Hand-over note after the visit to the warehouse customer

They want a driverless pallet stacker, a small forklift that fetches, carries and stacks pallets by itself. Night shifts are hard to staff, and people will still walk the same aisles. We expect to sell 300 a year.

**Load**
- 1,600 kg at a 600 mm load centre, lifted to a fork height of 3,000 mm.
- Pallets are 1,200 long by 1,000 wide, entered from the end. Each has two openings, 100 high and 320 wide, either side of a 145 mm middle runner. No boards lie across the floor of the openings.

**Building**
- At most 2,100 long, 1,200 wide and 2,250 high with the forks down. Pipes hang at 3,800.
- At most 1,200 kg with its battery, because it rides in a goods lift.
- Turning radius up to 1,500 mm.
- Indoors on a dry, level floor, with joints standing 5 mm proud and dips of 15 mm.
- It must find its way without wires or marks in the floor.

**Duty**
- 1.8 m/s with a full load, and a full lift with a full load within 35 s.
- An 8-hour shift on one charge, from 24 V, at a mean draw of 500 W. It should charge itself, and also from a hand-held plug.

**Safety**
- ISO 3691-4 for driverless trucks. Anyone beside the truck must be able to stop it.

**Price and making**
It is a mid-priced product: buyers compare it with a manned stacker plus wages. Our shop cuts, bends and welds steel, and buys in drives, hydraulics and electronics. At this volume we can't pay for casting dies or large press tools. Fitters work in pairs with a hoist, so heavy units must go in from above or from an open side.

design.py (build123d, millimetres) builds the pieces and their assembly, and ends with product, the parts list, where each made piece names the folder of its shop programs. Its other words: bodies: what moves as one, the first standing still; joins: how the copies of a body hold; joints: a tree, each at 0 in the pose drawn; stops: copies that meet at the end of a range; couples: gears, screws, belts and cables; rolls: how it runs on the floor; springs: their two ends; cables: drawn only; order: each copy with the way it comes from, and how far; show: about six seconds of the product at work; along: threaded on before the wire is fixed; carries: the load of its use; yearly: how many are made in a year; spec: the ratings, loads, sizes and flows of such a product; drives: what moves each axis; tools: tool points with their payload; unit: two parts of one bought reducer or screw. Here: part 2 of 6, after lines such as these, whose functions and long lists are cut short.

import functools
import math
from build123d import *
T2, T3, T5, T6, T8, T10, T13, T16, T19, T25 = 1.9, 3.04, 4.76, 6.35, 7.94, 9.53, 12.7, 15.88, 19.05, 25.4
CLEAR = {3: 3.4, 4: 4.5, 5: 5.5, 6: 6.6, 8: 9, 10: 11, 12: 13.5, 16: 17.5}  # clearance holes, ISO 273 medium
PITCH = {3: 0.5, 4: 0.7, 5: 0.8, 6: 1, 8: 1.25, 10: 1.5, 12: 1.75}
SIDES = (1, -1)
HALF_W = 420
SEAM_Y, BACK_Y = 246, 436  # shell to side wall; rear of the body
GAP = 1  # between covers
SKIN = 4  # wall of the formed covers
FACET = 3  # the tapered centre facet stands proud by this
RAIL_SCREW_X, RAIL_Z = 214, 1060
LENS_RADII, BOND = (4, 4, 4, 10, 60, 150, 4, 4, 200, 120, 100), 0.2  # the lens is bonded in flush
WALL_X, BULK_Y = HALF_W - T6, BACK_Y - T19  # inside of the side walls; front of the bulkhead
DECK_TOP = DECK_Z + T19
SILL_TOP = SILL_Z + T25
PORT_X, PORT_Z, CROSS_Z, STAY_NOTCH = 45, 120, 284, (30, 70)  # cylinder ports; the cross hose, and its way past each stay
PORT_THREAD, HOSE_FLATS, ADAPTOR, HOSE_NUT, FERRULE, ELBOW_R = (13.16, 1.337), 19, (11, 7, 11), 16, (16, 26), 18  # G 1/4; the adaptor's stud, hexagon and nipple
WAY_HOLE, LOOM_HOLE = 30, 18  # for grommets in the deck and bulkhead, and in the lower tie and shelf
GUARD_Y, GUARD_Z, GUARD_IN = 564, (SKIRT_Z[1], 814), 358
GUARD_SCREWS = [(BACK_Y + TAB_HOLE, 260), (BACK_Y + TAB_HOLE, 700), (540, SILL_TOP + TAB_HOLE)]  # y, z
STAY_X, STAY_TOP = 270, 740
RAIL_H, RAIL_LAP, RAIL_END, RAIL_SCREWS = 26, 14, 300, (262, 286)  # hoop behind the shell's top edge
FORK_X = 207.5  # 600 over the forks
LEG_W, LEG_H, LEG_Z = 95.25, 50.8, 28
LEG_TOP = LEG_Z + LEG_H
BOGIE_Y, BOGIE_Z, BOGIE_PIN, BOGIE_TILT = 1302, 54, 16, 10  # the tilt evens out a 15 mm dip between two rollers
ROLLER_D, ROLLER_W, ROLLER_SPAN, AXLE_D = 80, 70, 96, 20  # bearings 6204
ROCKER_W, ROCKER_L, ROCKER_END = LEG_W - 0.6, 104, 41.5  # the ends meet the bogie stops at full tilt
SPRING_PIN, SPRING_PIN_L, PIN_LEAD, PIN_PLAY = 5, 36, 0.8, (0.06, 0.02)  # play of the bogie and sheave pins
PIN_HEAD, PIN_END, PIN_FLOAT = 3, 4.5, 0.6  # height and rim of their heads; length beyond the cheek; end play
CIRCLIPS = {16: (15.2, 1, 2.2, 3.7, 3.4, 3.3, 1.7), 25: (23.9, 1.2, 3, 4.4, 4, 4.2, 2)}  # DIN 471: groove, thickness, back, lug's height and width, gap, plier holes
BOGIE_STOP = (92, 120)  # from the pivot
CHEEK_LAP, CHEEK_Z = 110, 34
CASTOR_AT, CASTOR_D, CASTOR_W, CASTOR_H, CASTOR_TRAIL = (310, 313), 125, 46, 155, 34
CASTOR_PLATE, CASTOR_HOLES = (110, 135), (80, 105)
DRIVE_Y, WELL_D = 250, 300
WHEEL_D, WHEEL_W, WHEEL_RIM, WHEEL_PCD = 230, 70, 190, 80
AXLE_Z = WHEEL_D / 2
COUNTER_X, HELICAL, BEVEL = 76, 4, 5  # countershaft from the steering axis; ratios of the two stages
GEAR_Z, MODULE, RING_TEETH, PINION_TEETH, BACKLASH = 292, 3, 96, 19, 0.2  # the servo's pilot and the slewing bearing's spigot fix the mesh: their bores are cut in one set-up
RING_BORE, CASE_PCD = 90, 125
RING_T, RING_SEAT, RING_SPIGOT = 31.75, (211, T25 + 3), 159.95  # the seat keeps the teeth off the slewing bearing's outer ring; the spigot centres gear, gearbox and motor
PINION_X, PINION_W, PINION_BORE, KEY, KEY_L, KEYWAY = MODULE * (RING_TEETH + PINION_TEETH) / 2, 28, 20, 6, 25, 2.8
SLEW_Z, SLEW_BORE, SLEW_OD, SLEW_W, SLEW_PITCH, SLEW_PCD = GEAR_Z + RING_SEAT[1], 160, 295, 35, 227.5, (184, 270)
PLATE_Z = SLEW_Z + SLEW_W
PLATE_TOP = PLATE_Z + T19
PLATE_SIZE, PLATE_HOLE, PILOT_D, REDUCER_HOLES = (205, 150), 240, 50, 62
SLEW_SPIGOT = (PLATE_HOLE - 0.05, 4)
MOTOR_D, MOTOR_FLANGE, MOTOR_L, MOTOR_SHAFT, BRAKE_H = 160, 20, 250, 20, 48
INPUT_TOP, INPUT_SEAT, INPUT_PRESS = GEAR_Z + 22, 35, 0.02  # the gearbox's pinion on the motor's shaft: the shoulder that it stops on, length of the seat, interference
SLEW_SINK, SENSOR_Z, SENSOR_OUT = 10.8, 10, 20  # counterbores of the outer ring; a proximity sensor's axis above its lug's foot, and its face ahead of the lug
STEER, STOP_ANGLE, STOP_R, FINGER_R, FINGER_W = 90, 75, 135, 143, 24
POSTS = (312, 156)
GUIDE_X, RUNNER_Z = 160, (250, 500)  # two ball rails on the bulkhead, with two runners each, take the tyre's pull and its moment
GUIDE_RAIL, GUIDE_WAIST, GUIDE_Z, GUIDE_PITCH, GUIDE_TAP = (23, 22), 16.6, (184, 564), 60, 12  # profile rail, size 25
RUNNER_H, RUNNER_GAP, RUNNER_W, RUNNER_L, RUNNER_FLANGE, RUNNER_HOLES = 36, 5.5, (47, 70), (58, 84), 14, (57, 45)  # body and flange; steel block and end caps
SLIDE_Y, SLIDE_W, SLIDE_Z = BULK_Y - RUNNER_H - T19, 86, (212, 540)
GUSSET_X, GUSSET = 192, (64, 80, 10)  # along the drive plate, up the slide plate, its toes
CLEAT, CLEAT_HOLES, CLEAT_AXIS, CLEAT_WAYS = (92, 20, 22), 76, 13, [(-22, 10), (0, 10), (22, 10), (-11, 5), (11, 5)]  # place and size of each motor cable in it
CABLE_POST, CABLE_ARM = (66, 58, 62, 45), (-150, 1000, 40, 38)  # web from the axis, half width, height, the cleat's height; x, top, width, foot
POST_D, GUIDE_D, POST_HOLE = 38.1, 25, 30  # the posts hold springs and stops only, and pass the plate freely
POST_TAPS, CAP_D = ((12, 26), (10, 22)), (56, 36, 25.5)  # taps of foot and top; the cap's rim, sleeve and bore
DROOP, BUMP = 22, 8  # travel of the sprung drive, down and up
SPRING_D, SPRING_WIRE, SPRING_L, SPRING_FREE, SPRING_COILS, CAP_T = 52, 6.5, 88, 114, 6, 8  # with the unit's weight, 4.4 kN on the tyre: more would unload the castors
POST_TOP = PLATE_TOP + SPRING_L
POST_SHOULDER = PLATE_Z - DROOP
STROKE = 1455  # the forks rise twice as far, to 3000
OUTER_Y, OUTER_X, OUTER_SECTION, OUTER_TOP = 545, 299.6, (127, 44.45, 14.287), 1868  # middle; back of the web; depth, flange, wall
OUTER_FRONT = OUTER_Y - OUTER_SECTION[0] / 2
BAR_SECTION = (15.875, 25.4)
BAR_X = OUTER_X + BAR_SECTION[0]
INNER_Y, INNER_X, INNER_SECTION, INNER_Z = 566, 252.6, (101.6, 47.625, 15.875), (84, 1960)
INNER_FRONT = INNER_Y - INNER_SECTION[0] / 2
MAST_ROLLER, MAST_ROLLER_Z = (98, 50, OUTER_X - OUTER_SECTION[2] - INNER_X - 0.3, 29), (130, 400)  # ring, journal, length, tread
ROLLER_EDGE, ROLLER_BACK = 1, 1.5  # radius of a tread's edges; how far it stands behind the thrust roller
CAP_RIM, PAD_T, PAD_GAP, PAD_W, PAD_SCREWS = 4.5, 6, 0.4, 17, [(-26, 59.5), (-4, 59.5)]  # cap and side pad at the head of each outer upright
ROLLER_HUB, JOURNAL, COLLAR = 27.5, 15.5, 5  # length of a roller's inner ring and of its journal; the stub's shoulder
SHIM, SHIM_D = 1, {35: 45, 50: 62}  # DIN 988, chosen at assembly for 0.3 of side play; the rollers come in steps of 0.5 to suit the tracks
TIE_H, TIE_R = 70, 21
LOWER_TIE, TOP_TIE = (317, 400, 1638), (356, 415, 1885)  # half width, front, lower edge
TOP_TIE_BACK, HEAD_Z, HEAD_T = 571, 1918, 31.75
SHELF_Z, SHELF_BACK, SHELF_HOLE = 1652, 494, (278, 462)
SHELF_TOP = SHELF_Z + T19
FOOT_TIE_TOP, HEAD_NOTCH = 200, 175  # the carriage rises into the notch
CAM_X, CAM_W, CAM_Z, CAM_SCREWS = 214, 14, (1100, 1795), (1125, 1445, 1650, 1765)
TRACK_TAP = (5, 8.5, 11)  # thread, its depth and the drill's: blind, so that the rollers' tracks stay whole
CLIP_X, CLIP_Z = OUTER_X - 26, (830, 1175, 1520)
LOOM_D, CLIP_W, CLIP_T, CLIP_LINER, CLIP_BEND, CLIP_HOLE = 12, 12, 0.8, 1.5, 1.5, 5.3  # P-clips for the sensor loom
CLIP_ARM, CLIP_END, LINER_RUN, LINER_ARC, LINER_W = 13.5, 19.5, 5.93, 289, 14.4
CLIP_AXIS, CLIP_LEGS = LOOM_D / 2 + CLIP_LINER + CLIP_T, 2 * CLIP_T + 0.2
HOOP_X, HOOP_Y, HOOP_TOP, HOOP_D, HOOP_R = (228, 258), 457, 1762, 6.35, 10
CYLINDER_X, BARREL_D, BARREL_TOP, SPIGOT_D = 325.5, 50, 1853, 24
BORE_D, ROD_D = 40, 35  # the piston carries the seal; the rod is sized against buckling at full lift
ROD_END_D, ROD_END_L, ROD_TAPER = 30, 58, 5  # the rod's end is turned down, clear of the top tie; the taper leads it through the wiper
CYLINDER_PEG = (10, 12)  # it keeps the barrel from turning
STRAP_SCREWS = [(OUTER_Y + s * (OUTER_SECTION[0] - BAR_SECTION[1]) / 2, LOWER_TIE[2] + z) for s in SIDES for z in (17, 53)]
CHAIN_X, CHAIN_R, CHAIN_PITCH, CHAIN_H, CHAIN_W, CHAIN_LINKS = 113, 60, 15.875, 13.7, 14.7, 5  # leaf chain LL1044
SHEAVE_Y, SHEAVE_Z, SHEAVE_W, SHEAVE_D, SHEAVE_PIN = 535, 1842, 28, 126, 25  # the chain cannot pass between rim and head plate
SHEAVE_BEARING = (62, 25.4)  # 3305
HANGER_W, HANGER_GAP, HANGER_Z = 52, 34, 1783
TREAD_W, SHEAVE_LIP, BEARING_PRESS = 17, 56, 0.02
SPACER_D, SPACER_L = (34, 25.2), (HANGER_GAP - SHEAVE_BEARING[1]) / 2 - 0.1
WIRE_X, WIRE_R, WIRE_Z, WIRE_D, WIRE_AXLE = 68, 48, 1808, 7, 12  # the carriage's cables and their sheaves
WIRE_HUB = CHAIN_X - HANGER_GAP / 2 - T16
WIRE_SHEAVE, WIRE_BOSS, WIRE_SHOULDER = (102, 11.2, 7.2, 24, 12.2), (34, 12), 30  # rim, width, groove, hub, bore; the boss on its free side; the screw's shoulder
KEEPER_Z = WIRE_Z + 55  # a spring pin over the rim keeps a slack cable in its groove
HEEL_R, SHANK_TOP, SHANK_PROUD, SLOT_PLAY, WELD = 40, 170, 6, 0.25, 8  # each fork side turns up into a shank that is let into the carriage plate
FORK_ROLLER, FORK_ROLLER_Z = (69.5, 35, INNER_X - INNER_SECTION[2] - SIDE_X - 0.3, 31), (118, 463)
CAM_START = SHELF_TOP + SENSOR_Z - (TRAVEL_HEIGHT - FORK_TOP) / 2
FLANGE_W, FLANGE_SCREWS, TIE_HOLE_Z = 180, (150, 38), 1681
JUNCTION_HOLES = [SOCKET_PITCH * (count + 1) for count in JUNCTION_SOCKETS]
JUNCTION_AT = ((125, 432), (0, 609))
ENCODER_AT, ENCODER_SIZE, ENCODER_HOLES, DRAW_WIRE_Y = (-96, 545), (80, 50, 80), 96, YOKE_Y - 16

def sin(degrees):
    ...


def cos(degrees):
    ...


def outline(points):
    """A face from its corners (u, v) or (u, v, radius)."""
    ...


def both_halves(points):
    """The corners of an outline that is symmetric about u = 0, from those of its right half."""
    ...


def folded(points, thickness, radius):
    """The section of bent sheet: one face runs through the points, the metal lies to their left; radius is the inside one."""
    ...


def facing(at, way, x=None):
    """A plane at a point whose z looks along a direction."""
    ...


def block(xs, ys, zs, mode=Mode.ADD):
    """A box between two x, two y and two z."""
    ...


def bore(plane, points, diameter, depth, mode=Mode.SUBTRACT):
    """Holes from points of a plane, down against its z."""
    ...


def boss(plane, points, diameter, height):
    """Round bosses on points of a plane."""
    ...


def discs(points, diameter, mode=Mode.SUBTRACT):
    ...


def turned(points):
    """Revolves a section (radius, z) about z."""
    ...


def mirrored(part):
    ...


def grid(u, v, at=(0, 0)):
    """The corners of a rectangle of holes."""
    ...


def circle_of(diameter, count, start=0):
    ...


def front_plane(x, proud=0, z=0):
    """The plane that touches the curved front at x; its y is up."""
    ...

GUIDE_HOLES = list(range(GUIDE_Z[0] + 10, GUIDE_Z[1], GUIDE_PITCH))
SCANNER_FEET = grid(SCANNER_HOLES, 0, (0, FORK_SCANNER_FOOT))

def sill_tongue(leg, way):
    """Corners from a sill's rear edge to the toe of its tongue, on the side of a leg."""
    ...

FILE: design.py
def make_middle_sill():
    half = FORK_X - LEG_W / 2
    with BuildPart() as sill:
        with BuildSketch():
            add(outline(both_halves([(half, BACK_Y), *sill_tongue(half, -1)[::-1]])))
            discs(grid(ENCODER_HOLES, 0, ENCODER_AT), 5)
            discs(SCANNER_FEET, 6)
        extrude(amount=T25)
    return sill.part


def make_mast_stay():
    with BuildPart() as stay:
        with BuildSketch(Plane.YZ):
            add(outline([(BACK_Y, SILL_TOP), (OUTER_FRONT, SILL_TOP), (OUTER_FRONT, STAY_TOP), (BACK_Y, STAY_TOP)]))
            with Locations((BACK_Y, CROSS_Z)):  # a hose's swaged end passes
                RectangleRounded(2 * STAY_NOTCH[0], STAY_NOTCH[1], 15, mode=Mode.SUBTRACT)
        extrude(amount=T19 / 2, both=True)
    return stay.part


def mast_guard():
    with BuildPart() as guard:
        extrude(Plane.XY.offset(GUARD_Z[0]) * folded([(HALF_W, BACK_Y + GAP), (HALF_W, GUARD_Y), (GUARD_IN, GUARD_Y)], T3, 4), GUARD_Z[1] - GUARD_Z[0] - T3)
        bore(Plane.YZ.offset(HALF_W), GUARD_SCREWS, CLEAR[5], T3)
    return guard.part


def make_right_guard():
    return mast_guard()


def make_left_guard():
    return mirrored(mast_guard())


def make_guard_cap():
    with BuildPart() as cap:
        with BuildSketch():
            add(outline([(HALF_W, BACK_Y + GAP), (HALF_W, GUARD_Y, 4 + T3), (GUARD_IN, GUARD_Y), (GUARD_IN, 505, 10), (BAR_X + 14, 480, 10), (BAR_X + 14, BACK_Y + GAP)]))
        extrude(amount=T3 / 2, both=True)
    return cap.part


def make_cover_rail():
    """A hoop from wall to wall: its two slanted flats lie behind the shell's upper screws, and back the shoulders' lower edge."""
    flat = front_plane(RAIL_SCREW_X, FACET - SKIN - BOND)
    a, b = flat.origin - flat.x_dir * 16, flat.origin + flat.x_dir * 16
    half = [(a.X, a.Y), (b.X, b.Y), (372, 148), (WALL_X - T8, 205), (WALL_X - T8, RAIL_END)]
    with BuildPart() as rail:
        extrude(Plane.XY.offset(-RAIL_H / 2) * folded([(-x, y) for x, y in half[::-1]] + half, T6, 8), RAIL_H + RAIL_LAP)
        for side in SIDES:
            bore(front_plane(side * RAIL_SCREW_X, FACET - SKIN), [(0, 0)], 5, T6 + 1)
            bore(facing((side * WALL_X, 0, 0), (side, 0, 0), (0, 1, 0)), [(y, 0) for y in RAIL_SCREWS], CLEAR[5], T8 + T6 + 1)
    return rail.part


def make_rail_spacer():
    with BuildPart() as spacer:
        with BuildSketch(Plane.YZ):
            with Locations((sum(RAIL_SCREWS) / 2, 0)):
                RectangleRounded(48, RAIL_H, 3)
            discs([(y, 0) for y in RAIL_SCREWS], CLEAR[5])
        extrude(amount=T8 / 2, both=True)
    return spacer.part


# ---------------------------------------------------------------- legs and passive wheels
def make_leg():
    with BuildPart() as leg:
        with BuildSketch(Plane.XZ):
            Rectangle(LEG_W, LEG_H)
        extrude(amount=BACK_Y - BOGIE_Y + BOGIE_STOP[1])
    return leg.part


def make_leg_cheek():
    """About the bogie's pivot."""
    low, top, start, end = CHEEK_Z - BOGIE_Z, LEG_TOP - BOGIE_Z, -BOGIE_STOP[1] - CHEEK_LAP, BOGIE_STOP[1]
    with BuildPart() as cheek:
        with BuildSketch(Plane.YZ):
            add(outline([(start, low + 6), (start + 80, low), (end - 45, low, 20), (end, 2, 5), (end, top), (start, top)]))
            discs([(0, 0)], BOGIE_PIN)
        extrude(amount=T13 / 2, both=True)
    return cheek.part


def make_bogie_stop():
    with BuildPart() as stop:
        with BuildSketch():
            Rectangle(LEG_W, BOGIE_STOP[1] - BOGIE_STOP[0])
        extrude(amount=-T19)
    return stop.part


def make_rocker():
    """About its pivot."""
    axle, end = ROLLER_D / 2 - BOGIE_Z, ROCKER_END - BOGIE_Z
    with BuildPart() as rocker:
        with BuildSketch(Plane.YZ):
            add(outline(both_halves([(70, axle - 17, 20), (ROCKER_L, end - 14, 4), (ROCKER_L, end), (78, end, 10), (52, 8, 20), (20, 19, 20)])))
            discs([(0, 0)], BOGIE_PIN)
            discs(grid(ROLLER_SPAN, 0, (0, axle)), AXLE_D - 0.03)
        extrude(amount=T10 / 2, both=True)
    return rocker.part


def plain_pin(diameter, length):
    r, a = diameter / 2, length / 2
    turned([(0, -a), (r - PIN_LEAD, -a), (r, PIN_LEAD - a), (r, a - PIN_LEAD), (r - PIN_LEAD, a), (0, a)])


def headed_pin(size, play, grip):
    """A pin through two cheeks: its head seats on z = 0, and a circlip keeps its other end."""
    r, head, (groove, thickness, *_), clip = (size - play) / 2, size / 2 + PIN_HEAD, CIRCLIPS[size], -grip - PIN_FLOAT
    with BuildPart() as pin:
        turned([(0, -grip - PIN_END), (r - PIN_LEAD, -grip - PIN_END), (r, PIN_LEAD - grip - PIN_END), (r, clip - thickness - 0.1), (groove / 2, clip - thickness - 0.1), (groove / 2, clip), (r, clip),
                (r, 0), (head, 0), (head, PIN_HEAD), (0, PIN_HEAD)])
    return pin.part


def circlip(size):
    groove, thickness, back, lug, wide, gap, hole = CIRCLIPS[size]
    r, beside = groove / 2, (gap + wide) / 2
    with BuildPart() as ring:
        with BuildSketch():
            discs([(0, 0.2 * back)], groove + 1.6 * back, Mode.ADD)
            with Locations(*grid(2 * beside, 0, (0, -0.6 * r))):
                Rectangle(wide, r + lug, align=(Align.CENTER, Align.MAX))
            Circle(r + lug, mode=Mode.INTERSECT)
            discs([(0, 0)], groove)
            Rectangle(gap, r + 2 * lug, align=(Align.CENTER, Align.MAX), mode=Mode.SUBTRACT)
            discs(grid(2 * beside, 0, (0, -math.sqrt((r + lug - hole) ** 2 - beside**2))), hole)
        extrude(amount=-thickness)
    return ring.part


BOGIE_GRIP, SHEAVE_GRIP = LEG_W + 2 * T13, HANGER_GAP + 2 * T16


def make_bogie_pin():
    return headed_pin(BOGIE_PIN, PIN_PLAY[0], BOGIE_GRIP)


def make_bogie_circlip():
    return circlip(BOGIE_PIN)


def make_spring_pin():
    """Its slot is left out"""
    r, a = SPRING_PIN / 2, SPRING_PIN_L / 2
    with BuildPart() as pin:
        turned([(1.5, -a), (r - 0.5, -a), (r, 1 - a), (r, a - 1), (r - 0.5, a), (1.5, a)])
    return pin.part


def make_roller_axle():
    with BuildPart() as axle:
        plain_pin(AXLE_D, ROCKER_W)
    return axle.part


def race(radius, at, size):
    return [(radius, at - size), (radius + size, at), (radius, at + size)]


def make_load_roller():
    a, r = ROLLER_W / 2, ROLLER_D / 2
    with BuildPart() as roller:
        turned([(15.1, -a), (r, -a, 4), (r, a, 4), (15.1, a), *race(15.1, a - 7, 4)[::-1], *race(15.1, 7 - a, 4)[::-1]])
    return roller.part


def make_load_roller_bearings():
    a = ROCKER_W / 2 - T10
    with BuildPart() as bearings:
        turned([(AXLE_D / 2 + 0.01, -a), (15, -a), *race(15, 7 - ROLLER_W / 2, 4), *race(15, ROLLER_W / 2 - 7, 4), (15, a), (AXLE_D / 2 + 0.01, a)])
    return bearings.part


def make_castor_shim():
    with BuildPart() as shim:
        with BuildSketch():
            RectangleRounded(*CASTOR_PLATE, 8)
            discs(grid(*CASTOR_HOLES), CLEAR[10])
        extrude(amount=T2)
    return shim.part


def make_castor_plate():
    with BuildPart() as plate:
        with BuildSketch():
            RectangleRounded(*CASTOR_PLATE, 8)
            discs(grid(*CASTOR_HOLES), CLEAR[10])
        extrude(amount=-5)
        turned([(0, -5), (32, -5), (32, -14), (8, -14), (8, -21.2), (13, -21.2), (13, -25), (0, -25)])  # ball race and king pin
    return plate.part


def make_castor_fork():
    axle, half = CASTOR_D / 2 - CASTOR_H, CASTOR_W / 2 + 3
    with BuildPart() as fork:
        with BuildSketch(Plane.YZ):
            add(outline([(-33, -14.1), (-33, -26, 8), (CASTOR_TRAIL - 10, axle - 15, 12), (CASTOR_TRAIL + 17, axle - 15, 12), (33, -14.1)]))
        extrude(amount=half + 5, both=True)
        block((-half, half), (-80, 80), (-CASTOR_H, -21), Mode.SUBTRACT)
        bore(Plane.XY, [(0, 0)], 16.2, 22)
        with Locations(Pos(0, CASTOR_TRAIL, axle) * Rot(0, 90, 0)):
            Cylinder(6, 2 * half + 10)
        for side in SIDES:  # axle bolt's head and nut
            with BuildSketch(facing((side * (half + 5), CASTOR_TRAIL, axle), (side, 0, 0))):
                RegularPolygon(8, 6, major_radius=False)
            extrude(amount=7)
    return fork.part


def make_castor_wheel():
    a, r = CASTOR_W / 2, CASTOR_D / 2
    with BuildPart() as wheel:
        turned([(6.05, -a - 2.8), (16, -a - 2.8), (18, 8 - a), (r - 18, 8 - a), (r - 14, -a), (r, -a, 6), (r, a, 6), (r - 14, a), (r - 18, a - 8), (18, a - 8), (16, a + 2.8), (6.05, a + 2.8)])
    return wheel.part


# ---------------------------------------------------------------- drive unit: heights are from the floor, about the steering axis
ALONG_X = Plane((0, 0, AXLE_Z), x_dir=(0, 1, 0), z_dir=(1, 0, 0))
INNER_RING_SPOTS, MOTOR_SPOTS = circle_of(SLEW_PCD[0], 6), circle_of(SLEW_PCD[0], 6, 30)
STOP_SPOTS = [(STOP_R * cos(STOP_ANGLE), s * STOP_R * sin(STOP_ANGLE)) for s in SIDES]


def gear_outline(teeth):
    """An involute spur gear of 20 degrees with a tooth on +x."""
    pitch = MODULE * teeth / 2
    base, tip, root = pitch * cos(20), pitch + MODULE, pitch - 1.25 * MODULE
    involute = lambda r: math.degrees(math.sqrt(max(r * r / base**2 - 1, 0)) - math.acos(min(base / r, 1)))
    half = lambda r: math.degrees((math.pi * MODULE - BACKLASH) / 4 / pitch) + involute(pitch) - involute(r)
    spot = lambda r, a: Vector(r * cos(a), r * sin(a))
    start = max(base, root)
    radii = [start + (tip - start) * f for f in (0, 0.15, 0.4, 0.7, 1)]
    edges = []
    for k in range(teeth):
        a, step = 360 * k / teeth, 360 / teeth
        edges += [Edge.make_spline([spot(r, a + s * half(r)) for r in radii]) for s in SIDES]
        edges.append(Edge.make_three_point_arc(spot(tip, a - half(tip)), spot(tip, a), spot(tip, a + half(tip))))
        edges.append(Edge.make_three_point_arc(spot(root, a + half(start)), spot(root, a + step / 2), spot(root, a + step - half(start))))
        if start > root:
            edges += [Edge.make_line(spot(root, a + s * half(start)), spot(start, a + s * half(start))) for s in SIDES]
    return Face(Wire(edges))


def make_ring_gear():
    with BuildPart() as gear:
        with BuildSketch():
            add(gear_outline(RING_TEETH))
        extrude(amount=T25)
        boss(Plane.XY, [(0, 0)], *RING_SEAT)
        boss(Plane.XY, [(0, 0)], RING_SPIGOT, RING_T)
        bore(Plane.XY.offset(RING_T), [(0, 0)], RING_BORE, RING_T)
        bore(Plane.XY.offset(RING_T), circle_of(CASE_PCD, 6, 30) + INNER_RING_SPOTS, CLEAR[10], RING_T)
    return gear.part


def make_steering_pinion():
    with BuildPart() as pinion:
        with BuildSketch():
            add(gear_outline(PINION_TEETH))
            discs([(0, 0)], PINION_BORE)
            Rectangle(PINION_BORE / 2 + KEYWAY, KEY, align=(Align.MIN, Align.CENTER), mode=Mode.SUBTRACT)  # keyway DIN 6885
        extrude(amount=PINION_W)
    return pinion.part


def make_pinion_key():
    with BuildPart() as key:
        with BuildSketch(Plane.YZ.offset(PINION_BORE / 2 - 3.5)):
            with Locations((0, PINION_W / 2)):
                SlotOverall(KEY_L, KEY, rotation=90)
        extrude(amount=KEY)
    return key.part


def make_pinion_washer():
    with BuildPart() as washer:
        with BuildSketch():
            Circle(13)
            discs([(0, 0)], CLEAR[6])
        extrude(amount=-T3)
    return washer.part


def make_slewing_outer_ring():
    with BuildPart() as ring:
        inside, spigot, top = SLEW_PITCH / 2 + 0.25, SLEW_SPIGOT[0] / 2, SLEW_W + SLEW_SPIGOT[1]
        turned([(inside, 0), (SLEW_OD / 2, 0), (SLEW_OD / 2, SLEW_W), (spigot, SLEW_W), (spigot, top - PIN_LEAD), (spigot - PIN_LEAD, top), (inside, top), *race(inside, SLEW_W / 2, 9.9)[::-1]])
        bore(Plane.XY.offset(SLEW_W), circle_of(SLEW_PCD[1], 12), CLEAR[10], SLEW_W)
        bore(Plane.XY.offset(SLEW_SINK), circle_of(SLEW_PCD[1], 12), 17.5, SLEW_SINK)
    return ring.part


def make_slewing_inner_ring():
    with BuildPart() as ring:
        turned([(SLEW_BORE / 2, 0), (SLEW_PITCH / 2, 0), *race(SLEW_PITCH / 2, SLEW_W / 2, 9.9), (SLEW_PITCH / 2, SLEW_W), (SLEW_BORE / 2, SLEW_W)])
        bore(Plane.XY.offset(SLEW_W), INNER_RING_SPOTS + MOTOR_SPOTS, 10, SLEW_W)
    return ring.part


def make_drive_plate():
    (w, d), back, inner = PLATE_SIZE, SLIDE_Y - DRIVE_Y, GUIDE_X - SLIDE_W / 2 - 2 * SLOT_PLAY
    with BuildPart() as plate:
        with BuildSketch():
            add(outline([(w, -d, 35), (w, -62, 10), (w + 13, -48, 10), (w + 13, 48, 10), (w, 62, 10), (w, back), (inner, back), (inner, d, 10),
                         (-inner, d, 10), (-inner, back), (-w, back), (-w, -d, 35)]))
            discs([(0, 0)], PLATE_HOLE)
            discs([(PINION_X, 0)], PILOT_D)
            discs(grid(*POSTS), POST_HOLE)
            discs(circle_of(SLEW_PCD[1], 12) + STOP_SPOTS, 10)
            discs(grid(REDUCER_HOLES, REDUCER_HOLES, (PINION_X, 0)), 6)
        extrude(amount=T19)
    return plate.part


def make_guide_post():
    r, g, step, top = POST_D / 2, GUIDE_D / 2, POST_SHOULDER - DECK_TOP, POST_TOP - DECK_TOP
    with BuildPart() as post:
        turned([(0, 0), (r, 0), (r, step), (g, step), (g, top - 1), (g - 1, top), (0, top)])
        for end, (size, depth) in zip((-Plane.XY, Plane.XY.offset(top)), POST_TAPS):
            bore(end, [(0, 0)], size, depth)
            bore(end, [(0, 0)], round(size - PITCH[size] + 0.01, 1), depth + 4)
    return post.part


RUNNER_SPOTS = [p for s in SIDES for z in RUNNER_Z for p in grid(*RUNNER_HOLES, (s * GUIDE_X, z))]


def make_slide_plate():
    """It stands against the drive plate's rear edge, and carries two runners."""
    with BuildPart() as plate:
        with BuildSketch(Plane.XZ):
            with Locations((0, sum(SLIDE_Z) / 2)):
                RectangleRounded(SLIDE_W, SLIDE_Z[1] - SLIDE_Z[0], 6)
            discs([p for z in RUNNER_Z for p in grid(*RUNNER_HOLES, (0, z))], CLEAR[8])
        extrude(amount=-T19)
    return plate.part


def make_slide_gusset():
    run, rise, toe = GUSSET
    with BuildPart() as gusset:
        with BuildSketch(Plane.YZ):
            add(outline([(-run, 0), (-toe, 0), (0, toe), (0, rise), (-toe, rise), (-run, toe)]))
        extrude(amount=T8 / 2, both=True)
    return gusset.part


def rail_section(play):
    """The ball tracks are drawn as a plain waist"""
    half, top, waist = GUIDE_RAIL[0] / 2 + play, GUIDE_RAIL[1] + play, GUIDE_WAIST / 2 + play
    return outline(both_halves([(half, 0), (half, 7), (waist, 10), (waist, 13 - play), (half, 16 - play), (half, top)]))


def make_guide_rail():
    """Its seat is z = 0, and it runs along y; it is tapped from below."""
    with BuildPart() as rail:
        extrude(Plane.XZ.offset(-GUIDE_Z[0]) * rail_section(0), GUIDE_Z[1] - GUIDE_Z[0], dir=(0, 1, 0))
        bore(Plane.XY.offset(GUIDE_TAP), [(0, z) for z in GUIDE_HOLES], 6, GUIDE_TAP)
    return rail.part


def make_guide_runner():
    (body, flange), (steel, length) = [w / 2 for w in RUNNER_W], [a / 2 for a in RUNNER_L]
    with BuildPart() as runner:
        block((-body, body), (-length, length), (RUNNER_GAP, RUNNER_H - 1))
        block((-flange, flange), (-steel, steel), (RUNNER_H - RUNNER_FLANGE, RUNNER_H))
        extrude(Plane.XZ * rail_section(0.03), length, both=True, mode=Mode.SUBTRACT)
        bore(Plane.XY.offset(RUNNER_H), grid(*RUNNER_HOLES), 8, RUNNER_FLANGE)
    return runner.part


def make_spring_cap():
    """Seats on the post's top at z = 0; its sleeve guides the spring and is the bump stop."""
    low, (rim, guide, inside) = BUMP - SPRING_L, (d / 2 for d in CAP_D)
    with BuildPart() as cap:
        turned([(inside, low), (guide - PIN_LEAD, low), (guide, low + PIN_LEAD), (guide, 0), (rim, 0), (rim, CAP_T - 0.5), (rim - 0.5, CAP_T), (0, CAP_T), (0, 0), (inside, 0)])
        bore(Plane.XY.offset(CAP_T), [(0, 0)], CLEAR[10], CAP_T)
    return cap.part


def sleeve(outside, inside, length):
    with BuildPart() as tube:
        with BuildSketch():
            Circle(outside / 2)
            discs([(0, 0)], inside)
        extrude(amount=length)
    return tube.part


def coil(outside, wire, length):
    return sleeve(outside, outside - 2 * wire, length)


def make_drive_spring():
    return coil(SPRING_D, SPRING_WIRE, SPRING_L)


def make_gearbox_case():
    """Oil-filled iron case: a helical stage over the wheel, a spiral bevel stage beside it."""
    def head(small, large, low, high, mode):
        with BuildSketch(Plane.XY.offset(low)) as plan:
            Circle(small)
            discs([(COUNTER_X, 0)], 2 * large, Mode.ADD)
            lean = math.degrees(math.asin((large - small) / COUNTER_X))
            add(outline([(x - r * sin(lean), s * r * cos(lean)) for x, r, s in ((0, small, 1), (0, small, -1), (COUNTER_X, large, -1), (COUNTER_X, large, 1))]))
        extrude(plan.sketch, high - low, mode=mode)

    with BuildPart() as case:
        revolve(ALONG_X * Plane.XZ * outline([(0, 40), (80, 40, 5), (80, 112, 16), (0, 112)]), Axis(ALONG_X.origin, (1, 0, 0)))
        with BuildSketch(Plane.XY.offset(AXLE_Z)):
            with Locations((COUNTER_X, 0)):
                RectangleRounded(60, 72, 16)
        extrude(amount=240 - AXLE_Z)
        head(40, 69, 236, 277, Mode.ADD)
        boss(Plane.XY.offset(276), [(0, 0)], 150, GEAR_Z - 276)
        boss(Plane.XY.offset(GEAR_Z), [(0, 0)], RING_BORE - 0.05, 8)
        bore(ALONG_X.offset(96), [(0, 0)], 144, 44)
        bore(ALONG_X.offset(106), [(0, 0)], 40.1, 70)
        head(30, 63, 245.8, 268.2, Mode.SUBTRACT)
        bore(Plane.XY.offset(273), [(COUNTER_X, 0)], 25.1, 100)
        bore(Plane.XY.offset(GEAR_Z + 8), [(0, 0)], 30.1, 40)
        bore(Plane.XY.offset(GEAR_Z), circle_of(CASE_PCD, 6, 30), 10, 17)
    return case.part


def make_gearbox_output():
    """Wheel flange, shaft and crown wheel, along z. The gearbox's wheels are drawn without teeth"""
    with BuildPart() as shaft:
        turned([(0, 12), (25, 12), (25, 22), (52, 22), (52, 39.8), (20, 39.8), (20, 52.2), (68, 52.2), (68, 61), (50, 64.6), (20, 64.6), (20, 105), (0, 105)])
        bore(Plane.XY.offset(40), circle_of(WHEEL_PCD, 5), 12, 18)
    return shaft.part


def make_gearbox_countershaft():
    """Bevel pinion and helical wheel."""
    r = COUNTER_X * HELICAL / (HELICAL + 1)
    with BuildPart() as shaft:
        turned([(0, 165), (10.6, 165), (14.2, 183), (12.5, 183), (12.5, 246), (r - 0.3, 246), (r - 0.3, 268), (12.5, 268), (12.5, 272.5), (0, 272.5)])
    return shaft.part


def make_gearbox_input():
    """The pinion comes loose with the gearbox, for the motor's shaft; it enters the case through the oil seal."""
    r, inside, floor = COUNTER_X / (HELICAL + 1) - 0.2, MOTOR_SHAFT / 2, INPUT_TOP - INPUT_SEAT - 1
    with BuildPart() as pinion:
        turned([(0, 246), (r - PIN_LEAD, 246), (r, 246 + PIN_LEAD), (r, GEAR_Z + 8.2), (19, GEAR_Z + 8.2), (19, INPUT_TOP), (inside + PIN_LEAD, INPUT_TOP), (inside, INPUT_TOP - PIN_LEAD), (inside, floor), (0, floor)])
        block((0, inside + KEYWAY), (-KEY / 2, KEY / 2), (floor, INPUT_TOP), Mode.SUBTRACT)
    return pinion.part


def make_wheel_centre():
    a, r = WHEEL_W / 2, WHEEL_RIM / 2
    with BuildPart() as centre:
        turned([(25.05, 10), (r - 20, 10, 8), (r - 10, -a), (r, -a), (r, a), (r - 9, a), (r - 14, 22, 5), (25.05, 22)])
        bore(Plane.XY.offset(22), circle_of(WHEEL_PCD, 5), CLEAR[12], 12)
    return centre.part


def make_drive_tyre():
    a = WHEEL_W / 2
    with BuildPart() as tyre:
        turned([(WHEEL_RIM / 2, -a), (WHEEL_D / 2, -a, 5), (WHEEL_D / 2, a, 5), (WHEEL_RIM / 2, a)])
    return tyre.part


MOTOR_TOP = MOTOR_FLANGE + MOTOR_L
BRAKE_SPOTS, ENCODER_SPOTS = circle_of(112, 3), circle_of(66, 2)
PHASE_STUDS = [(-MOTOR_D / 2 - 10, y) for y in (-22, 0, 22)]

def make_motor_stator():
    """From its flange face up."""
    r = MOTOR_D / 2
    with BuildPart() as stator:
        turned([(12.55, -5), (SLEW_BORE / 2 - 0.05, -5), (SLEW_BORE / 2 - 0.05, 0), (105, 0), (105, MOTOR_FLANGE), (r, MOTOR_FLANGE), (r, MOTOR_TOP, 6), (12.55, MOTOR_TOP), (12.55, MOTOR_TOP - 18),
                (r - 8, MOTOR_TOP - 18), (r - 8, MOTOR_TOP - 55), (45.4, MOTOR_TOP - 55), (45.4, 55), (r - 8, 55), (r - 8, 18), (12.55, 18)])
        bore(Plane.XY.offset(MOTOR_FLANGE), MOTOR_SPOTS, CLEAR[10], MOTOR_FLANGE)
        bore(Plane.XY.offset(MOTOR_TOP), BRAKE_SPOTS, 6, 15)
        block((-r - 20, 12 - r), (-36, 36), (MOTOR_TOP - 62, MOTOR_TOP - 20))  # terminal box
        boss(Plane.XY.offset(MOTOR_TOP - 20), PHASE_STUDS, 8, 14)
    return stator.part


def make_motor_rotor():
    r, shoulder, top = (MOTOR_SHAFT + INPUT_PRESS) / 2, INPUT_TOP - PLATE_Z, MOTOR_TOP
    low = shoulder - INPUT_SEAT
    with BuildPart() as rotor:
        turned([(0, low), (r - PIN_LEAD, low), (r, low + PIN_LEAD), (r, shoulder), (12.5, shoulder), (12.5, 18.1), (17, 18.1), (17, 55), (45, 55), (45, top - 55), (17, top - 55), (17, top - 18.1), (12.5, top - 18.1),
                (12.5, top + 0.4), (47, top + 0.4), (47, top + 8.8), (10, top + 8.8), (10, top + 60), (0, top + 60)])  # with the brake's disc
        block((0, MOTOR_SHAFT / 2 + 2.5), (-KEY / 2, KEY / 2), (low + 4, low + 32))  # and its key
    return rotor.part


def make_motor_brake():
    with BuildPart() as brake:
        turned([(49, 0), (64, 0), (64, BRAKE_H, 2), (17, BRAKE_H), (17, 9.2), (49, 9.2)])
        bore(Plane.XY.offset(BRAKE_H), BRAKE_SPOTS, CLEAR[6], BRAKE_H)
        bore(Plane.XY.offset(BRAKE_H), ENCODER_SPOTS, 3, 8)
    return brake.part


def make_motor_encoder():
    with BuildPart() as encoder:
        turned([(10.5, 0), (38, 0), (38, 3), (29, 3), (29, 28, 3), (0, 28), (0, 14), (10.5, 14)])
        bore(Plane.XY.offset(3), ENCODER_SPOTS, CLEAR[3], 3)
        boss(facing((0, 26, 16), (0, 1, 0)), [(0, 0)], 12, 16)
    return encoder.part


def make_cable_post():
    """It stands on the brake, round the encoder, and turns with the motor."""
    web, half, top, cleat = CABLE_POST
    with BuildPart() as post:
        extrude(Plane.XZ * folded([(-web, top), (-web, 0), (-16, 0)], T5, 5), half, both=True)
        bore(Plane.XY.offset(T5), [(0, 0)], 82, T5)
        bore(Plane.XY.offset(T5), BRAKE_SPOTS[1:], CLEAR[6], T5)
        bore(Plane.YZ.offset(T5 - web), grid(CLEAT_HOLES, 0, (0, cleat)), 5, T5)
    return post.part


ARM_FEET = grid(22, 0, (CABLE_ARM[0], CABLE_ARM[1] - 28))


def make_cable_arm():
    """It reaches out from the electrical plate, over the motor."""
    (x, top, width, foot), back = CABLE_ARM, BULK_Y - T10
    with BuildPart() as arm:
        extrude(Plane.YZ.offset(x) * folded([(back, top - foot), (back, top), (DRIVE_Y - CLEAT[0] / 2 - 4, top)], T5, 5), width / 2, both=True)
        bore(Plane.XZ.offset(T5 - back), ARM_FEET, CLEAR[5], T5)
        bore(Plane.XY.offset(top), grid(0, CLEAT_HOLES, (x, DRIVE_Y)), 5, T5)
    return arm.part


def make_cable_cleat():
    """The cables pass along y. Its two halves are drawn as one"""
    w, d, h = CLEAT
    with BuildPart() as cleat:
        with BuildSketch():
            RectangleRounded(w, d, 3)
            discs(grid(CLEAT_HOLES, 0), CLEAR[5])
        extrude(amount=h)
        for x, size in CLEAT_WAYS:
            bore(Plane.XZ.offset(d / 2), [(x, CLEAT_AXIS)], size + 0.2, d)
    return cleat.part


def make_steering_finger():
    """Turns with the motor: it meets the two stop screws, and the home sensor sees its tip."""
    with BuildPart() as finger:
        with BuildSketch():
            add(outline([(-50, -60), (-50, 60), (-98, 60, 8), (-112, FINGER_W / 2, 6), (-FINGER_R, FINGER_W / 2, 2), (-FINGER_R, -FINGER_W / 2, 2), (-112, -FINGER_W / 2, 6), (-98, -60, 8)]))
            discs([(0, 0)], MOTOR_D + 3)
            discs(MOTOR_SPOTS[2:4], CLEAR[10])
        extrude(amount=T13)
    return finger.part


def make_steering_servo():
    """Planetary reducer, servo motor and absolute encoder, from the flange face up."""
    with BuildPart() as servo:
        with BuildSketch():
            RectangleRounded(80, 80, 6)
            discs(grid(REDUCER_HOLES, REDUCER_HOLES), CLEAR[6])
        extrude(amount=10)
        turned([(0, -12), (PILOT_D / 2 - 0.03, -12), (PILOT_D / 2 - 0.03, 10), (35, 10), (35, 95), (0, 95)])
        with BuildSketch(Plane.XY.offset(95)):
            RectangleRounded(60, 60, 13)
        extrude(amount=105)
        boss(Plane.XY.offset(200), [(0, 0)], 52, 26)
        boss(facing((0, 30, 180), (0, 1, 0), (1, 0, 0)), grid(0, 26), 14, 14)
        bore(Plane.XY.offset(40), [(0, 0)], 25.1, 52)
        bore(Plane.XY.offset(40.1), [(0, 0)], 52, 20.2)
    return servo.part


PINION_Z = GEAR_Z + (T25 - PINION_W) / 2


def make_steering_shaft():
    """From the pinion's underside up."""
    top, r = PLATE_TOP - PINION_Z, PINION_BORE / 2 - 0.01
    with BuildPart() as shaft:
        turned([(0, 0.5), (r, 0.5), (r, PINION_W), (12.5, PINION_W), (12.5, top + 20), (25, top + 20), (25, top + 40), (0, top + 40)])
        bore(Plane.XY.offset(17), [(0, 0)], 6, 17)
        add(make_pinion_key(), mode=Mode.SUBTRACT)
    return shaft.part


def make_sensor_lug():
    """Stands on its lower edge; the sensor's axis is y."""
    with BuildPart() as lug:
        with BuildSketch(Plane.XZ):
            add(outline([(-12, 0), (12, 0), (12, 24, 6), (-12, 24, 6)]))
            discs([(0, SENSOR_Z)], 12)
        extrude(amount=T5 / 2, both=True)
    return lug.part


def barrel_sensor(diameter, length):
    """Its sensing face is z = 0, its plug at the far end."""
    with BuildPart() as sensor:
        turned([(0, 0), (diameter / 2 - 0.5, 0), (diameter / 2, -0.5), (diameter / 2, 9 - length), (4.5, 9 - length), (4.5, -length), (0, -length)])
    return sensor.part


def make_proximity_sensor():
    return barrel_sensor(12, 42)


# ---------------------------------------------------------------- mast
def channel(section, length):
    """Its back lies on x = 0, and it opens toward -x."""
    depth, flange, wall = section
    with BuildPart() as upright:
        with BuildSketch():
            Rectangle(flange, depth, align=(Align.MAX, Align.CENTER))
            with Locations((-wall, 0)):
                Rectangle(flange, depth - 2 * wall, align=(Align.MAX, Align.CENTER), mode=Mode.SUBTRACT)
        extrude(amount=length)
    return upright.part


def track_taps(flange, points):
    size, depth, drilled = TRACK_TAP
    bore(flange, points, size, depth)
    bore(flange, points, size - PITCH[size], drilled)


def make_outer_upright():
    with BuildPart() as upright:
        add(channel(OUTER_SECTION, OUTER_TOP - SILL_TOP))
        for side in SIDES:  # holes for cable clips, in both flanges so that one piece serves either side
            track_taps(facing((CLIP_X - OUTER_X, side * OUTER_SECTION[0] / 2, -SILL_TOP), (0, side, 0), (0, 0, 1)), [(z, 0) for z in CLIP_Z])
    return upright.part


def make_upright_cap():
    """It ties the channel's flanges where the upper roller bears at full lift, and stands back from the tracks."""
    depth, flange, wall = OUTER_SECTION
    half, track, bar = depth / 2 + CAP_RIM, depth / 2 - wall + 0.5, depth / 2 - BAR_SECTION[1]
    side = [(0.5 - wall, track), (-flange, track), (-flange, half), (BAR_SECTION[0], half, 4), (BAR_SECTION[0], bar), (0, bar - BAR_SECTION[0], 8)]
    with BuildPart() as cap:
        with BuildSketch():
            add(outline(side + [(x, -y, *r) for x, y, *r in side[::-1]]))
            discs([(x, s * y) for x, y in PAD_SCREWS for s in SIDES], 5)
        extrude(amount=T13)
    return cap.part


def make_wear_pad():
    """Its nose guides the inner upright's back; the slots set the gap."""
    nose, end = INNER_X + PAD_GAP - OUTER_X, PAD_SCREWS[1][0] + 12
    with BuildPart() as pad:
        with BuildSketch():
            add(outline([(nose, -PAD_W / 2, 2), (end, -PAD_W / 2, 2), (end, PAD_W / 2, 2), (nose, PAD_W / 2, 2)]))
            with Locations(*((x, 0) for x, _ in PAD_SCREWS)):
                SlotOverall(CLEAR[5] + 4, CLEAR[5], mode=Mode.SUBTRACT)
        extrude(amount=PAD_T)
    return pad.part


def make_flange_bar():
    with BuildPart() as bar:
        with BuildSketch():
            Rectangle(*BAR_SECTION)
        extrude(amount=OUTER_TOP - SILL_TOP)
        bore(Plane.YZ.offset(BAR_SECTION[0] / 2), [(0, z - SILL_TOP) for _, z in STRAP_SCREWS[:2]], 8, BAR_SECTION[0])
    return bar.part


def inner_upright():
    with BuildPart() as upright:
        add(channel(INNER_SECTION, INNER_Z[1] - INNER_Z[0]))
        track_taps(Plane.XZ.offset(INNER_SECTION[0] / 2), [(CAM_X - INNER_X, z - INNER_Z[0]) for z in CAM_SCREWS])
    return upright.part


def make_right_inner_upright():
    return inner_upright()


def make_left_inner_upright():
    return mirrored(inner_upright())


def tie(half, front, back):
    extrude(folded([(-half, back), (-half, front), (half, front), (half, back)], T13, TIE_R), TIE_H)


def make_lower_tie():
    with BuildPart() as bar:
        tie(*LOWER_TIE[:2], OUTER_FRONT)
        face = Plane.XZ.offset(-LOWER_TIE[1])
        bore(face, grid(*FLANGE_SCREWS, (0, TIE_H / 2)), 8, T13)
        bore(face, [(0, TIE_HOLE_Z - LOWER_TIE[2])], LOOM_HOLE, T13)
    return bar.part


def make_top_tie():
    with BuildPart() as bar:
        tie(*TOP_TIE[:2], TOP_TIE_BACK)
    return bar.part


def make_anchor_shelf():
    half, front, inner = LOWER_TIE[0] - T13, LOWER_TIE[1] + T13, OUTER_X - OUTER_SECTION[1] - 2
    with BuildPart() as shelf:
        with BuildSketch():
            add(outline(both_halves([(half, front, TIE_R + 1), (half, OUTER_FRONT), (inner, OUTER_FRONT), (inner - 12, SHELF_BACK)])))
            discs(grid(2 * CHAIN_X, 0, (0, SHEAVE_Y - CHAIN_R)), CLEAR[12])
            discs(grid(2 * WIRE_X, 0, (0, SHEAVE_Y - WIRE_R - 3)), 8)
            discs(grid(JUNCTION_HOLES[0], 0, JUNCTION_AT[0]), 4)
            discs([SHELF_HOLE], LOOM_HOLE)
        extrude(amount=T19)
    return shelf.part


def make_head_plate():
    half, front = TOP_TIE[0] - T13, TOP_TIE[1] + T13
    with BuildPart() as plate:
        with BuildSketch():
            add(outline(both_halves([(half, front, TIE_R + 1), (half, TOP_TIE_BACK), (INNER_X, TOP_TIE_BACK), (INNER_X, INNER_FRONT), (HEAD_NOTCH, INNER_FRONT, 12), (HEAD_NOTCH, TOP_TIE_BACK)])))
            discs(grid(2 * CYLINDER_X, 0, (0, OUTER_Y)), CLEAR[12])
        extrude(amount=HEAD_T)
    return plate.part


def make_foot_tie():
    with BuildPart() as plate:
        with BuildSketch(Plane.XZ):
            add(outline(both_halves([(130, 150, 30), (190, INNER_Z[0]), (INNER_X - 6, INNER_Z[0]), (INNER_X - 6, FOOT_TIE_TOP)])))
        extrude(amount=T19)
    return plate.part


def strip(low, thickness, sunk, plain=()):
    with BuildPart() as bar:
        with BuildSketch(Plane.XZ):
            with Locations((0, (low + CAM_Z[1]) / 2)):
                RectangleRounded(CAM_W, CAM_Z[1] - low, 3)
        extrude(amount=thickness)
        for z in plain:
            bore(Plane.XZ.offset(thickness), [(0, z)], CLEAR[5], thickness)
        with Locations(*(Plane.XZ.offset(thickness) * Pos(0, z) for z in sunk)):
            CounterSinkHole(CLEAR[5] / 2, 5.7, counter_sink_angle=90)
    return bar.part


def make_cam_strip():
    """It lies beyond the sensors' range, and carries the cam."""
    return strip(CAM_Z[0], T5, CAM_SCREWS[:2], CAM_SCREWS[2:])


def make_speed_cam():
    return strip(CAM_START, T10, CAM_SCREWS[2:])


def make_loom_clip_band():
    """The loom runs along y over the origin; the screw is at +x."""
    r, bend, upper = CLIP_AXIS - CLIP_T / 2, CLIP_BEND + CLIP_T / 2, CLIP_LEGS - CLIP_T / 2  # to the middle of the band
    fall = math.degrees(math.asin((CLIP_AXIS - upper - bend) / (r + bend)))
    foot = (r + bend) * cos(fall)
    with BuildPart() as band:
        with BuildLine(Plane.XZ) as path:
            Line((CLIP_END, CLIP_T / 2), (0, CLIP_T / 2))
            CenterArc((0, CLIP_AXIS), r, -90, -270 - fall)
            CenterArc((foot, upper + bend), bend, 180 - fall, 90 + fall)
            Line((foot, upper), (CLIP_END, upper))
        with BuildSketch(Plane((CLIP_END, 0, CLIP_T / 2), x_dir=(0, 1, 0), z_dir=(-1, 0, 0))):
            Rectangle(CLIP_W, CLIP_T)
        sweep(path=path.line)
        bore(Plane.XY.offset(CLIP_LEGS), [(CLIP_ARM, 0)], CLIP_HOLE, CLIP_LEGS)
        fillet(band.edges().filter_by(Axis.Z).group_by(Axis.X)[-1], 0.4 * CLIP_W)
    return band.part


def make_loom_clip_liner():
    with BuildPart() as liner:
        with BuildSketch(Plane.YZ) as channel:
            with Locations((0, CLIP_LINER / 2)):
                Rectangle(LINER_W, 2 * CLIP_T + CLIP_LINER)
            with Locations((0, CLIP_T / 2)):
                Rectangle(CLIP_W + 0.1, CLIP_T + 0.1, mode=Mode.SUBTRACT)
            with Locations((0, -0.5)):
                Rectangle(CLIP_W - 4, 1.2, mode=Mode.SUBTRACT)
        extrude(amount=LINER_RUN)
        revolve(channel.sketch, axis=Axis((0, 0, CLIP_AXIS), (0, 1, 0)), revolution_arc=LINER_ARC)
        split(bisect_by=Plane.XY)
    return liner.part


def make_cable_hoop():
    a, top = (HOOP_X[1] - HOOP_X[0]) / 2, HOOP_TOP - SHELF_TOP
    with BuildPart() as hoop:
        with BuildLine(Plane.XZ) as path:
            FilletPolyline((-a, 0), (-a, top), (a, top), (a, 0), radius=HOOP_R)
        with BuildSketch():
            discs([(-a, 0)], HOOP_D, Mode.ADD)
        sweep(path=path.line)
    return hoop.part


def roller_stub(ring, journal, length, tread):
    """A collar that is welded to the inner upright or the carriage's side, and the journal of its roller."""
    r, collar = (journal + BEARING_PRESS) / 2, length - ROLLER_HUB - SHIM
    with BuildPart() as part:
        turned([(0, 0), (journal / 2 + COLLAR, 0), (journal / 2 + COLLAR, collar), (r, collar), (r, collar + JOURNAL - PIN_LEAD), (r - PIN_LEAD, collar + JOURNAL), (0, collar + JOURNAL)])
    return part.part


def roller_hub(ring, journal, length, tread):
    """The inner ring of a combined mast roller; it is pressed on with the side-thrust roller in its end lying level, across the track."""
    r, low = ring * 0.33, length - ROLLER_HUB
    with BuildPart() as part:
        turned([(0, low + JOURNAL), (journal / 2, low + JOURNAL), (journal / 2, low), (r, low), *race(r, length - 15, 5), (r, length - 4), (0, length - 4)])
        with Locations(Pos(0, 0, length - 6) * Rot(0, 90, 0)):
            Cylinder(6, 22)
    return part.part


def roller_ring(ring, journal, length, tread):
    """Its inner side is dished, clear of the stub's weld."""
    r, top = ring * 0.33 + 0.05, length - ROLLER_BACK
    with BuildPart() as part:
        turned([(r, length - 25), (r + 7, top - tread), (ring / 2, top - tread, ROLLER_EDGE), (ring / 2, top, ROLLER_EDGE), (r, top), *race(r, length - 15, 5)[::-1]])
    return part.part


def make_mast_roller_stub():
    return roller_stub(*MAST_ROLLER)


def make_mast_roller_shim():
    return sleeve(SHIM_D[MAST_ROLLER[1]], MAST_ROLLER[1] + 0.15, SHIM)


def make_mast_roller_hub():
    return roller_hub(*MAST_ROLLER)


def make_mast_roller():
    return roller_ring(*MAST_ROLLER)


def make_carriage_roller_stub():
    return roller_stub(*FORK_ROLLER)


def make_carriage_roller_shim():
    return sleeve(SHIM_D[FORK_ROLLER[1]], FORK_ROLLER[1] + 0.15, SHIM)


def make_carriage_roller_hub():
    return roller_hub(*FORK_ROLLER)


def make_carriage_roller():
    return roller_ring(*FORK_ROLLER)


PISTON_L, GLAND_L = 45, 60
PISTON_Z = BARREL_TOP - GLAND_L - PISTON_L - STROKE
PORT_FACE = PORT_Z + 20


def make_cylinder_barrel():
    """Heights are from the floor; the port block, with its burst valve, stands outboard on a peg, and the port looks up."""
    r = BARREL_D / 2
    with BuildPart() as barrel:
        turned([(0, SILL_TOP - 18), (SPIGOT_D / 2 - 1, SILL_TOP - 18), (SPIGOT_D / 2, SILL_TOP - 17), (SPIGOT_D / 2, SILL_TOP), (r, SILL_TOP), (r, BARREL_TOP, 2), (ROD_D / 2 + 0.05, BARREL_TOP),
                (ROD_D / 2 + 0.05, BARREL_TOP - GLAND_L), (BORE_D / 2, BARREL_TOP - GLAND_L), (BORE_D / 2, PISTON_Z), (12, PISTON_Z), (12, PORT_Z - 10), (0, PORT_Z - 10)])
        block((BORE_D / 2 + 1, PORT_X + 13), (-13, 13), (SILL_TOP, PORT_FACE))
        bore(Plane.XY.offset(SILL_TOP), [(PORT_X, 0)], *CYLINDER_PEG, Mode.ADD)
        bore(Plane.XY.offset(PORT_FACE), [(PORT_X, 0)], PORT_THREAD[0], ADAPTOR[0] + 2)
        bore(Plane.XY.offset(PORT_FACE), [(PORT_X, 0)], 8, PORT_FACE - PORT_Z + 4)
        bore(Plane.YZ.offset(PORT_X), [(0, PORT_Z)], 7, PORT_X)
    return barrel.part


def make_cylinder_rod():
    neck = HEAD_Z - ROD_END_L
    with BuildPart() as rod:
        turned([(0, PISTON_Z), (BORE_D / 2 - 0.05, PISTON_Z), (BORE_D / 2 - 0.05, PISTON_Z + PISTON_L), (ROD_D / 2, PISTON_Z + PISTON_L),
                (ROD_D / 2, neck - ROD_TAPER), (ROD_END_D / 2, neck), (ROD_END_D / 2, HEAD_Z), (0, HEAD_Z)])
        bore(Plane.XY.offset(HEAD_Z), [(0, 0)], 12, 26)
    return rod.part


def hexagon(flats, low, high):
    extrude(Plane.XY.offset(low) * outline(circle_of(flats / cos(30), 6, 30)), high - low)


def make_hose_adaptor():
    """It seals on z = 0."""
    stud, head, nipple = ADAPTOR
    with BuildPart() as adaptor:
        hexagon(HOSE_FLATS, 0, head)
        boss(Plane.XY.offset(-stud), [(0, 0)], PORT_THREAD[0], stud + head + nipple)
        bore(Plane.XY.offset(head + nipple), [(0, 0)], 6, stud + head + nipple)
    return adaptor.part


NIPPLE_TOP = ADAPTOR[1] + ADAPTOR[2]
HOSE_NUT_Z = (NIPPLE_TOP - 9, NIPPLE_TOP - 9 + HOSE_NUT)


def swivel_nut():
    hexagon(HOSE_FLATS, *HOSE_NUT_Z)
    bore(Plane.XY.offset(NIPPLE_TOP), [(0, 0)], PORT_THREAD[0], NIPPLE_TOP)


def make_hose_end():
    """In its adaptor's coordinates."""
    with BuildPart() as end:
        swivel_nut()
        boss(Plane.XY.offset(HOSE_NUT_Z[1]), [(0, 0)], *FERRULE)
        bore(Plane.XY.offset(HOSE_NUT_Z[1] + FERRULE[1]), [(0, 0)], 5, FERRULE[1] + HOSE_NUT)
    return end.part


def make_hose_elbow():
    """It sweeps toward +y."""
    top = HOSE_NUT_Z[1]
    with BuildPart() as end:
        swivel_nut()
        with BuildSketch(Plane.XY.offset(top)):
            Circle(5)
        revolve(axis=Axis((0, ELBOW_R, top), (-1, 0, 0)), revolution_arc=90)
        boss(facing((0, ELBOW_R, top + ELBOW_R), (0, 1, 0)), [(0, 0)], *FERRULE)
    return end.part


def make_cylinder_strap():
    """About the cylinder's axis."""
    foot, top, lean = BAR_X - CYLINDER_X, BARREL_D / 2 + 0.1, 68
    side = lambda x: (top - x * cos(lean)) / sin(lean)
    half = [(foot, OUTER_SECTION[0] / 2, 0), (foot, side(foot), 4), (top, side(top), 12)]
    with BuildPart() as strap:
        extrude(folded(half + [(x, -y, r) for x, y, r in half[::-1]], T3, 4), TIE_H)
        bore(Plane.YZ.offset(foot + T3), [(y - OUTER_Y, z - LOWER_TIE[2]) for y, z in STRAP_SCREWS], CLEAR[8], T3)
    return strap.part


def make_sheave_hanger():
    """About the sheave's pin."""
    with BuildPart() as hanger:
        with BuildSketch(Plane.YZ):
            add(outline(both_halves([(HANGER_W / 2, HANGER_Z - SHEAVE_Z, 10), (HANGER_W / 2, HEAD_Z - SHEAVE_Z)])))
            discs([(0, 0)], SHEAVE_PIN)
            discs([(0, WIRE_Z - SHEAVE_Z)], 10)
            discs([(0, KEEPER_Z - SHEAVE_Z)], SPRING_PIN)
        extrude(amount=T16 / 2, both=True)
    return hanger.part


def make_sheave_pin():
    return headed_pin(SHEAVE_PIN, PIN_PLAY[1], SHEAVE_GRIP)


def make_sheave_circlip():
    return circlip(SHEAVE_PIN)


def make_sheave_spacer():
    return sleeve(*SPACER_D, SPACER_L)


def make_chain_sheave():
    a, r, groove, tread = SHEAVE_W / 2, SHEAVE_D / 2, TREAD_W / 2, CHAIN_R - CHAIN_H / 2
    seat, lip, shoulder = (SHEAVE_BEARING[0] - BEARING_PRESS) / 2, SHEAVE_LIP / 2, -SHEAVE_BEARING[1] / 2
    with BuildPart() as sheave:
        turned([(lip, -a - 1), (r, -a - 1), (r, -groove), (tread, -groove), (tread, groove), (r, groove), (r, a), (seat + 0.6, a), (seat, a - 0.6), (seat, shoulder), (lip, shoulder)])
    return sheave.part


def make_sheave_bearing_inner():
    a = SHEAVE_BEARING[1] / 2
    with BuildPart() as ring:
        turned([(SHEAVE_PIN / 2, -a), (19, -a), *race(19, -6, 4), *race(19, 6, 4), (19, a), (SHEAVE_PIN / 2, a)])
    return ring.part


def make_sheave_bearing_outer():
    r, a = SHEAVE_BEARING[0] / 2, SHEAVE_BEARING[1] / 2
    with BuildPart() as ring:
        turned([(19.05, -a), (r, -a, 1), (r, a, 1), (19.05, a), *race(19.05, 6, 4)[::-1], *race(19.05, -6, 4)[::-1]])
    return ring.part


def make_cable_sheave():
    """Its groove lies in z = 0, its hub toward the hanger."""
    (rim, a, groove, hub, inside), root, top = (size / 2 for size in WIRE_SHEAVE), WIRE_R - WIRE_D / 2, WIRE_HUB - WIRE_X - 0.2
    with BuildPart() as sheave:
        turned([(inside, -a - WIRE_BOSS[1]), (WIRE_BOSS[0] / 2, -a - WIRE_BOSS[1]), (WIRE_BOSS[0] / 2, -a), (rim, -a), (rim, -groove), (root, -groove), (root, groove), (rim, groove), (rim, a), (hub, a), (hub, top), (inside, top)])
    return sheave.part


def make_cable_sheave_screw():
    """Shoulder screw ISO 7379: the shoulder's end is z = 0."""
    with BuildPart() as screw:
        turned([(0, -15), (4.4, -15), (5, -14.4), (5, 0), (WIRE_AXLE / 2, 0), (WIRE_AXLE / 2, WIRE_SHOULDER), (9, WIRE_SHOULDER), (9, WIRE_SHOULDER + 8), (8, WIRE_SHOULDER + 9), (0, WIRE_SHOULDER + 9)])
        hex_socket(WIRE_SHOULDER + 9, 6, 5)
    return screw.part
